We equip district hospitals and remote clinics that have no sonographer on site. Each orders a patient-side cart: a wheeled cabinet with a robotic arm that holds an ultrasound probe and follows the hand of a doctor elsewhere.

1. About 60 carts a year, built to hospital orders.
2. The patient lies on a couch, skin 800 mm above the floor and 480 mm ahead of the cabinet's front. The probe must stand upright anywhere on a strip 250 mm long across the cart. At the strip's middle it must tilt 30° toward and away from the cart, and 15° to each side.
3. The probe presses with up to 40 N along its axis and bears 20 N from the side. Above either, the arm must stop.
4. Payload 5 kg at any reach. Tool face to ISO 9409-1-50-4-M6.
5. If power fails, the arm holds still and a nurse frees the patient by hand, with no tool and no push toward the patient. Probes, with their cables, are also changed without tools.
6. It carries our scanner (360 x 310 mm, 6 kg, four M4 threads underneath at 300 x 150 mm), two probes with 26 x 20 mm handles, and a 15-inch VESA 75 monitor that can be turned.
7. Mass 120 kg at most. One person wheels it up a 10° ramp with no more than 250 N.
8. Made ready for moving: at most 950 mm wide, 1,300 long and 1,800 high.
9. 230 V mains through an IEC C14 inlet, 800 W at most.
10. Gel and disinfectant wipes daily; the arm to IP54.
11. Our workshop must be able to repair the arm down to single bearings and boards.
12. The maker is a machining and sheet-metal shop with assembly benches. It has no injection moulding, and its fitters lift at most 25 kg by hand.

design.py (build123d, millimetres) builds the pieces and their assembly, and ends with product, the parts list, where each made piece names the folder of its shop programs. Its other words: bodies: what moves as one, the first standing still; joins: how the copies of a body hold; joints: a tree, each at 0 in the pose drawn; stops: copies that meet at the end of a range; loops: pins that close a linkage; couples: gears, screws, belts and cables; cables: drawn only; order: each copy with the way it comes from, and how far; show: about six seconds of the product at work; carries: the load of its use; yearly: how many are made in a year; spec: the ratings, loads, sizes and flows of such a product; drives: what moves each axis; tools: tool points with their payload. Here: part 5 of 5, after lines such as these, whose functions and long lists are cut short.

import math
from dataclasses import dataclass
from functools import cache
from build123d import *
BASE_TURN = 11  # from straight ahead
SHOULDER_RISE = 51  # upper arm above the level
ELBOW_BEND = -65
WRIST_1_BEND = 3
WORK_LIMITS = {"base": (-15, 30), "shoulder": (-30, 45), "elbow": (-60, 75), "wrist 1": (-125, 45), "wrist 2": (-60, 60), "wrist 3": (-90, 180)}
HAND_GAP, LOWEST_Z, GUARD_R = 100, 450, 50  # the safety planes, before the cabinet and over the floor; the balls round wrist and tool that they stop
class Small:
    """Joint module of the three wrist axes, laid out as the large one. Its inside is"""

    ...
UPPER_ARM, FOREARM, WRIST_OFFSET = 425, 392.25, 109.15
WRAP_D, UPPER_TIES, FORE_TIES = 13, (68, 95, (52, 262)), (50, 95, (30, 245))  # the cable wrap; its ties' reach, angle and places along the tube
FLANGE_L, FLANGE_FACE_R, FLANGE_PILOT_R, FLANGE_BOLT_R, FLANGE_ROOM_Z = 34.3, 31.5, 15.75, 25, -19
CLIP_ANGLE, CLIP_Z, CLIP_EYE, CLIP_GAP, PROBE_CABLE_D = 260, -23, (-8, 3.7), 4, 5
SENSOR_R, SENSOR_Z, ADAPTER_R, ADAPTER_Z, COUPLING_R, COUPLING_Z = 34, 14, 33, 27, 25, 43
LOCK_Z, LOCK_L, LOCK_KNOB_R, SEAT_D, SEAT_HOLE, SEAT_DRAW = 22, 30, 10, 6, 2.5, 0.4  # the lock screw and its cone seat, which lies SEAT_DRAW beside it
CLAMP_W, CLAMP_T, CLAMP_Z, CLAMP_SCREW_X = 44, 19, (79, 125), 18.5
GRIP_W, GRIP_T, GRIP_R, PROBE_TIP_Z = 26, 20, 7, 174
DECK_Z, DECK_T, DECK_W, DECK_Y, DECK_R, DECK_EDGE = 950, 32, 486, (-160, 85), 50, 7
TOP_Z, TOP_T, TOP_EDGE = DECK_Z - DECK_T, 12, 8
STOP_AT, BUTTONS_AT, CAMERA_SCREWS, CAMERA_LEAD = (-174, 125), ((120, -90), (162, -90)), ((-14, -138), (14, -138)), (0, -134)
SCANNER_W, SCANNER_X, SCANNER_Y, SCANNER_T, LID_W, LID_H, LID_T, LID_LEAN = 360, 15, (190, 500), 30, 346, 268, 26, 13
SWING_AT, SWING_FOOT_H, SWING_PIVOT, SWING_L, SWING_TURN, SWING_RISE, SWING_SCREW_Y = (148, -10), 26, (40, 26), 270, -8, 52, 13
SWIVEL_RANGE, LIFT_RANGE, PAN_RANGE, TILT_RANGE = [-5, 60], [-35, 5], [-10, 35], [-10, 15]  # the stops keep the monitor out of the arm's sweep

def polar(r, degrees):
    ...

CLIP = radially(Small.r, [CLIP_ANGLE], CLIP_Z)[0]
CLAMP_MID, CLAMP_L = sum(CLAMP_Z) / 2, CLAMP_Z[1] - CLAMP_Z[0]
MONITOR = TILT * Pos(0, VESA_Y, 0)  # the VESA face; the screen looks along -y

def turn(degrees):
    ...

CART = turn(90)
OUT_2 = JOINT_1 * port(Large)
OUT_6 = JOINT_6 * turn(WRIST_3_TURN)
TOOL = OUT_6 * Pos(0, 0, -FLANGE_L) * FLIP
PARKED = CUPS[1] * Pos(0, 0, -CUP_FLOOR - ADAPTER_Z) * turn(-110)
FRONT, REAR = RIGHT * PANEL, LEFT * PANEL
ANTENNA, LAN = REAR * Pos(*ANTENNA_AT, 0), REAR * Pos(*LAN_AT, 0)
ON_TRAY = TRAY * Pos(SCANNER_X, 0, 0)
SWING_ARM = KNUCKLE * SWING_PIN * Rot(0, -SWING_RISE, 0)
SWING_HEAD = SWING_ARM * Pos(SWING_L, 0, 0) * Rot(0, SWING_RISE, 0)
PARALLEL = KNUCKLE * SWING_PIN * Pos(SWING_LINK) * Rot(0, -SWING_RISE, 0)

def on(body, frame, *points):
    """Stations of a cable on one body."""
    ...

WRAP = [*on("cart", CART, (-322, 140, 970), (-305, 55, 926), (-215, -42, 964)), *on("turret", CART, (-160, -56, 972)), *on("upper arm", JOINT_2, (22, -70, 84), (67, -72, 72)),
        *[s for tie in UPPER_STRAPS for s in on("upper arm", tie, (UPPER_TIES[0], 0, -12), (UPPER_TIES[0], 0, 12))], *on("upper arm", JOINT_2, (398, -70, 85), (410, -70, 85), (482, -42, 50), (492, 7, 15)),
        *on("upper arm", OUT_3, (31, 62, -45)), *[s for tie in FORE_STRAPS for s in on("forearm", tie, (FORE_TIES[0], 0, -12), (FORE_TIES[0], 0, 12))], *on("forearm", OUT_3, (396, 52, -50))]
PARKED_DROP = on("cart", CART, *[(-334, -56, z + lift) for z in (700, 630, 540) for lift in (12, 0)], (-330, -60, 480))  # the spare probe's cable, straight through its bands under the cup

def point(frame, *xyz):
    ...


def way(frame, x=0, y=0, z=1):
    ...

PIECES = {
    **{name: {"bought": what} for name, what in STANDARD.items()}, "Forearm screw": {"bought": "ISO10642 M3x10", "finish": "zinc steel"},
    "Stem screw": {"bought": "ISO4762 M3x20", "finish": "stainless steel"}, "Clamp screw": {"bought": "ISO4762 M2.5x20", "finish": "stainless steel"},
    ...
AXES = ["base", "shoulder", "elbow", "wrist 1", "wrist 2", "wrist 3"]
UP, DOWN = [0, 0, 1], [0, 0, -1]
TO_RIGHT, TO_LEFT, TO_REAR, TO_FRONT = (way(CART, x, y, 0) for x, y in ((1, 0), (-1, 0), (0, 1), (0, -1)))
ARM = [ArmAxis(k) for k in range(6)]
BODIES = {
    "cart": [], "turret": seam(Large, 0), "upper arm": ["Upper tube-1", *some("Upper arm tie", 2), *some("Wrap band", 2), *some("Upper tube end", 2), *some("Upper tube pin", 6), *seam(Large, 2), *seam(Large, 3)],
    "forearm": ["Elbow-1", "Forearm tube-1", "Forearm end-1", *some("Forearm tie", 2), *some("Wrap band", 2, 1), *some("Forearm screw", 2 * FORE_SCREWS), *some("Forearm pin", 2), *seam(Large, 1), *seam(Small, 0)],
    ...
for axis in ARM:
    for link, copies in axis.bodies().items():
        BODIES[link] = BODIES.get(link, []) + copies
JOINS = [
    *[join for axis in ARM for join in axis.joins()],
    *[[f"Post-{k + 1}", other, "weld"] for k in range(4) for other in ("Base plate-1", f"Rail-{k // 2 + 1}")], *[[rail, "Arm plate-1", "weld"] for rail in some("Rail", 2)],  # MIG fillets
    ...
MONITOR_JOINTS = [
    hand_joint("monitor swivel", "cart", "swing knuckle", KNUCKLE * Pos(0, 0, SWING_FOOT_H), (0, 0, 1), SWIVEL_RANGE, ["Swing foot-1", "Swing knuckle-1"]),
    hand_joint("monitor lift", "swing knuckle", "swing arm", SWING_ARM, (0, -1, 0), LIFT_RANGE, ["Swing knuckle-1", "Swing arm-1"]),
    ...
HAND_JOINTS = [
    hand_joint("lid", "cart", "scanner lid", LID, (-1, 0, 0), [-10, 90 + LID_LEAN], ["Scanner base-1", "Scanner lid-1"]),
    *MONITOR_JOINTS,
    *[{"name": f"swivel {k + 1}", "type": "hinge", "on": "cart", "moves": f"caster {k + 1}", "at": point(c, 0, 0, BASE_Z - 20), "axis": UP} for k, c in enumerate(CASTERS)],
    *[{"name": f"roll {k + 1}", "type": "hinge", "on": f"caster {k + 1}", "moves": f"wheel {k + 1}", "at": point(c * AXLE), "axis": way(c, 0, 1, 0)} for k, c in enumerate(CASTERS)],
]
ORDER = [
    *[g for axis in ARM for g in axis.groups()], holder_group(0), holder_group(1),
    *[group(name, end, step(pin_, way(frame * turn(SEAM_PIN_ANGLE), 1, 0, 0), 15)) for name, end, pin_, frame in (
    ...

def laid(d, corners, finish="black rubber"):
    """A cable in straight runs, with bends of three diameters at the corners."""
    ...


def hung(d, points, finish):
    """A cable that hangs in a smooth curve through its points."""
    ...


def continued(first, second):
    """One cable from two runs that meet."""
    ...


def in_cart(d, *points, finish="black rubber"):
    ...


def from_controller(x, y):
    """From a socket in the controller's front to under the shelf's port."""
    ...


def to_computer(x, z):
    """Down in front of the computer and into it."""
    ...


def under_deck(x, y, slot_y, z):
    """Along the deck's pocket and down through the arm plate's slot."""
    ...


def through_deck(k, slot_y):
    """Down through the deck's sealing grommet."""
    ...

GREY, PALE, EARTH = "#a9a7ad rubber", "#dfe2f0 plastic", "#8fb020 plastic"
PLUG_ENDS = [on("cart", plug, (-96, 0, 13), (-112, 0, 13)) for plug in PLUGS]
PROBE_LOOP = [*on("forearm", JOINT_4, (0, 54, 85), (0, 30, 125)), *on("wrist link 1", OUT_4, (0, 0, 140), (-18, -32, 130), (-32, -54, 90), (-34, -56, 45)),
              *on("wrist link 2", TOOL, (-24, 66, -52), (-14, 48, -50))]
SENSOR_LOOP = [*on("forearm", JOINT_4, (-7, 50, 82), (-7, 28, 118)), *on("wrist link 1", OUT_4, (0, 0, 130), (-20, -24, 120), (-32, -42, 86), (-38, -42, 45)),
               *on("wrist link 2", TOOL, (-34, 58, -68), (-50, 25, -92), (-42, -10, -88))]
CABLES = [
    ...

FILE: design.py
    # Stop circuit and signals
    in_cart(4, *from_controller(100, 54), (100, 54, 720), (*STOP_AT, 790), (*STOP_AT, TOP_Z - 48)),
    in_cart(5, *from_controller(109, 54), (109, 54, 600), (60, 75, 600), (35, 75, 600)),
    in_cart(5, (77, 160, 580), (35, 160, 580)),
    *[laid(3, on("cart", ANTENNA, (x, 0, -12), (x, 0, -45)) + on("cart", CART, (100 - 3 * x, 250, 700), (100 - 3 * x, 250, 588), (100 - 3 * x, 220, 588))) for x in (-2, 2)],
    laid(5, on("cart", LAN, (0, 0, -28), (0, 0, -50)) + on("cart", CART, (85, 245, 575), (85, 220, 575))),
    in_cart(3.5, (*CAMERA_LEAD, DECK_Z), (*CAMERA_LEAD, 700), *to_computer(-60, 700)),
    *[in_cart(1.5, (x, y + aside, DECK_Z - 21), *under_deck(x, y + aside, slot_y + aside, TOP_Z + 4), *to_computer(-40 - (slot_y + aside) / 3, 720))
      for (x, y), slot_y in zip(BUTTONS_AT, (-81, -60)) for aside in (-3, 3)],
    laid(4, on("cart", ON_TRAY, (SCANNER_W / 2, 215, 1022), (205, 215, 1022)) + on("cart", CART, (192, 150, 1046), (190, 70, 1018), *through_deck(1, 10), *to_computer(0, 740))),
    laid(4, on("cart", ON_TRAY, (SCANNER_W / 2, 240, 1022), (220, 240, 1022)) + on("cart", CART, (222, 150, 1030), (176, 100, 1005), *through_deck(2, 16), *to_computer(-30, 760))),
    laid(4, on("monitor", SWING_HEAD * MONITOR, (0, 0, -70), (0, 26, -70)) + on("swing arm", SWING_ARM, (215, 0, -44), (70, 0, -44))
         + on("cart", CART, (215, -13, 968), (186, 4, 968), *through_deck(0, 4), *to_computer(-80, 750))),
    # Outside the arm
    hung(WRAP_D, WRAP, PALE),
    hung(PROBE_CABLE_D, PLUG_ENDS[0] + WRAP + PROBE_LOOP + on("tool", OUT_6 * CLIP, *[(x, *CLIP_EYE) for x in (-16, -5, 5, 16)])
         + on("tool", TOOL, (-17, 46, 30), (-8, 24, 51), (0, 3, 60), (0, 2, CLAMP_Z[0] - 11)), PALE),
    continued(in_cart(3.5, *from_controller(124, 53), (124, 53, 710), (4, 245, 770), (4, 245, 900)),
              hung(3.5, on("cart", CART, (4, 245, 900), (4, 245, 921), (4, 245, 926), (-20, 230, 942), (-138, 220, 938), (-290, 200, 945)) + WRAP + SENSOR_LOOP
                   + on("tool", TOOL, (-32, -45, -84), (-24, -78, -62), (-22, -76, -32), (-20, -52, -4), (-16, -38, 3.5), (*polar(SENSOR_R, 246), 3.5)), "black rubber")),
    hung(PROBE_CABLE_D, on("cart", PARKED, (0, 2, CLAMP_Z[0] - 11), (0, 3, 61), (-5, 15, 52), (-10.5, 29, 40), (-11, 30, 10))
         + PARKED_DROP + on("cart", CART, (-305, -75, 370), (-290, -95, 480), (-295, -118, 630), (-274, -45, 725), (-274, -25, 737), (-274, -5, 725),
              (-285, 0, 520), (-290, 25, 400), (-296, 45, 520), (-296, 28, 730), (-310, 28, 850), (-345, 190, 945), (-322, 312, 1022)) + PLUG_ENDS[1][::-1], GREY),  # long enough for the arm
]

SAFETY_PLANES = {"cabinet": Plane(FRONT).offset(HAND_GAP), "floor": Plane.XY.offset(LOWEST_Z)}
GUARDS = [*[ball for axis in ARM[3:] for ball in on(axis.housing_link, axis.frame, (0, 0, 20), (0, 0, Small.cap_z - 20))],
          *on("tool", TOOL, (0, 0, 0), (0, 0, LOCK_Z), (0, 0, CLAMP_MID), (0, 0, PROBE_TIP_Z - 20))]


def allowed(pose):
    """The safety board's test of a pose. It stops the elbow, moved alone, at 47; the rest of its range is for the upright probe near the cart."""
    moved = {"cart": Location()}
    for axis in ARM:
        joint = axis.joints()[0]
        hinge = Location(Plane(joint["at"], z_dir=joint["axis"]))
        moved[joint["moves"]] = moved[joint["on"]] * hinge * turn(pose.get(axis.name, 0)) * hinge.inverse()
    return (all(low <= pose.get(name, 0) <= high for name, (low, high) in WORK_LIMITS.items())
            and all(plane.to_local_coords((moved[link] * Pos(at)).position).Z >= GUARD_R for link, at in GUARDS for plane in SAFETY_PLANES.values()))


def scanning(x, y, z, fan=0, rock=0, twist=0):
    """The pose with the probe's tip at x, y, z. fan points the probe away from the cart, and rock to the left."""
    (down, across), wrist = polar(Small.port_z + FLANGE_L + PROBE_TIP_Z, rock), Small.port_x + Small.port_z
    aside = math.asin((WRIST_OFFSET + across) / math.hypot(x, y))
    reach = Vector(math.hypot(x, y) * math.cos(aside), z - OUT_2.position.Z) - Vector(wrist, -down).rotate(Axis.Z, fan)
    bend = math.degrees(math.acos((reach.length ** 2 - UPPER_ARM ** 2 - FOREARM ** 2) / (2 * UPPER_ARM * FOREARM)))
    ahead, under = polar(FOREARM, bend)
    rise = math.degrees(math.atan2(reach.Y, reach.X) + math.atan2(under, UPPER_ARM + ahead))
    angles = (math.degrees(math.atan2(y, x) + aside) - BASE_TURN, SHOULDER_RISE - rise, ELBOW_BEND + bend, WRIST_1_BEND + rise - bend - fan, rock, twist)
    pose = {name: round(angle, 1) for name, angle in zip(AXES, angles)}
    assert allowed(pose)
    return pose


SCAN_START, SCAN_SPOT = (650, -120, 800), (650, 150, 800)  # on a patient who lies on a couch before the cart

product = {
    "name": "Remote ultrasound robot cart",
    "yearly": 60,
    "pieces": PIECES,
    "bodies": BODIES,
    "joins": JOINS,
    "joints": [joint for axis in ARM for joint in axis.joints()] + HAND_JOINTS,
    "loops": [{"between": ["swing link", "swing head"], "at": point(PARALLEL, SWING_L, 0, 0), "axis": way(PARALLEL, 0, 1, 0)}],
    "stops": [{"joint": joint["name"], "at": end, "between": joint["holds_by"]} for joint in MONITOR_JOINTS if "holds_by" in joint for end in joint["range"]],
    "couples": [axis.couple() for axis in ARM],
    "drives": [axis.drive() for axis in ARM],
    "tools": [{"on": "Tool flange-1", "at": point(TOOL), "payload_kg": 5}],
    "cables": CABLES,
    "order": ORDER,
    "show": [{"move": {**scanning(*SCAN_START), "monitor tilt": TILT_RANGE[1]}, "seconds": 1.5},
             {"move": scanning(*SCAN_SPOT), "seconds": 1},
             *[{"move": scanning(*SCAN_SPOT, **tilt), "seconds": 1.2} for tilt in ({"fan": 30}, {"rock": 20, "twist": 45}, {"fan": -30, "twist": 90}, {"rock": -20, "twist": 90})],
             {"move": {name: 0 for name in (*AXES, "monitor tilt")}, "seconds": 2}],
    "carries": [{"on": ["Linear probe-1"], "newtons": 40, "way": UP}],
    "spec": {"grams": 120000, "volts": 230, "watts": 800, "loads": [{"on": "Linear probe-1", "newtons": 20, "way": TO_RIGHT},  # the arm stops at 20 N from the side
                                                                   {"on": "Handle bar-1", "newtons": 250, "way": TO_FRONT}]},  # pushed up a 10 degree ramp
}
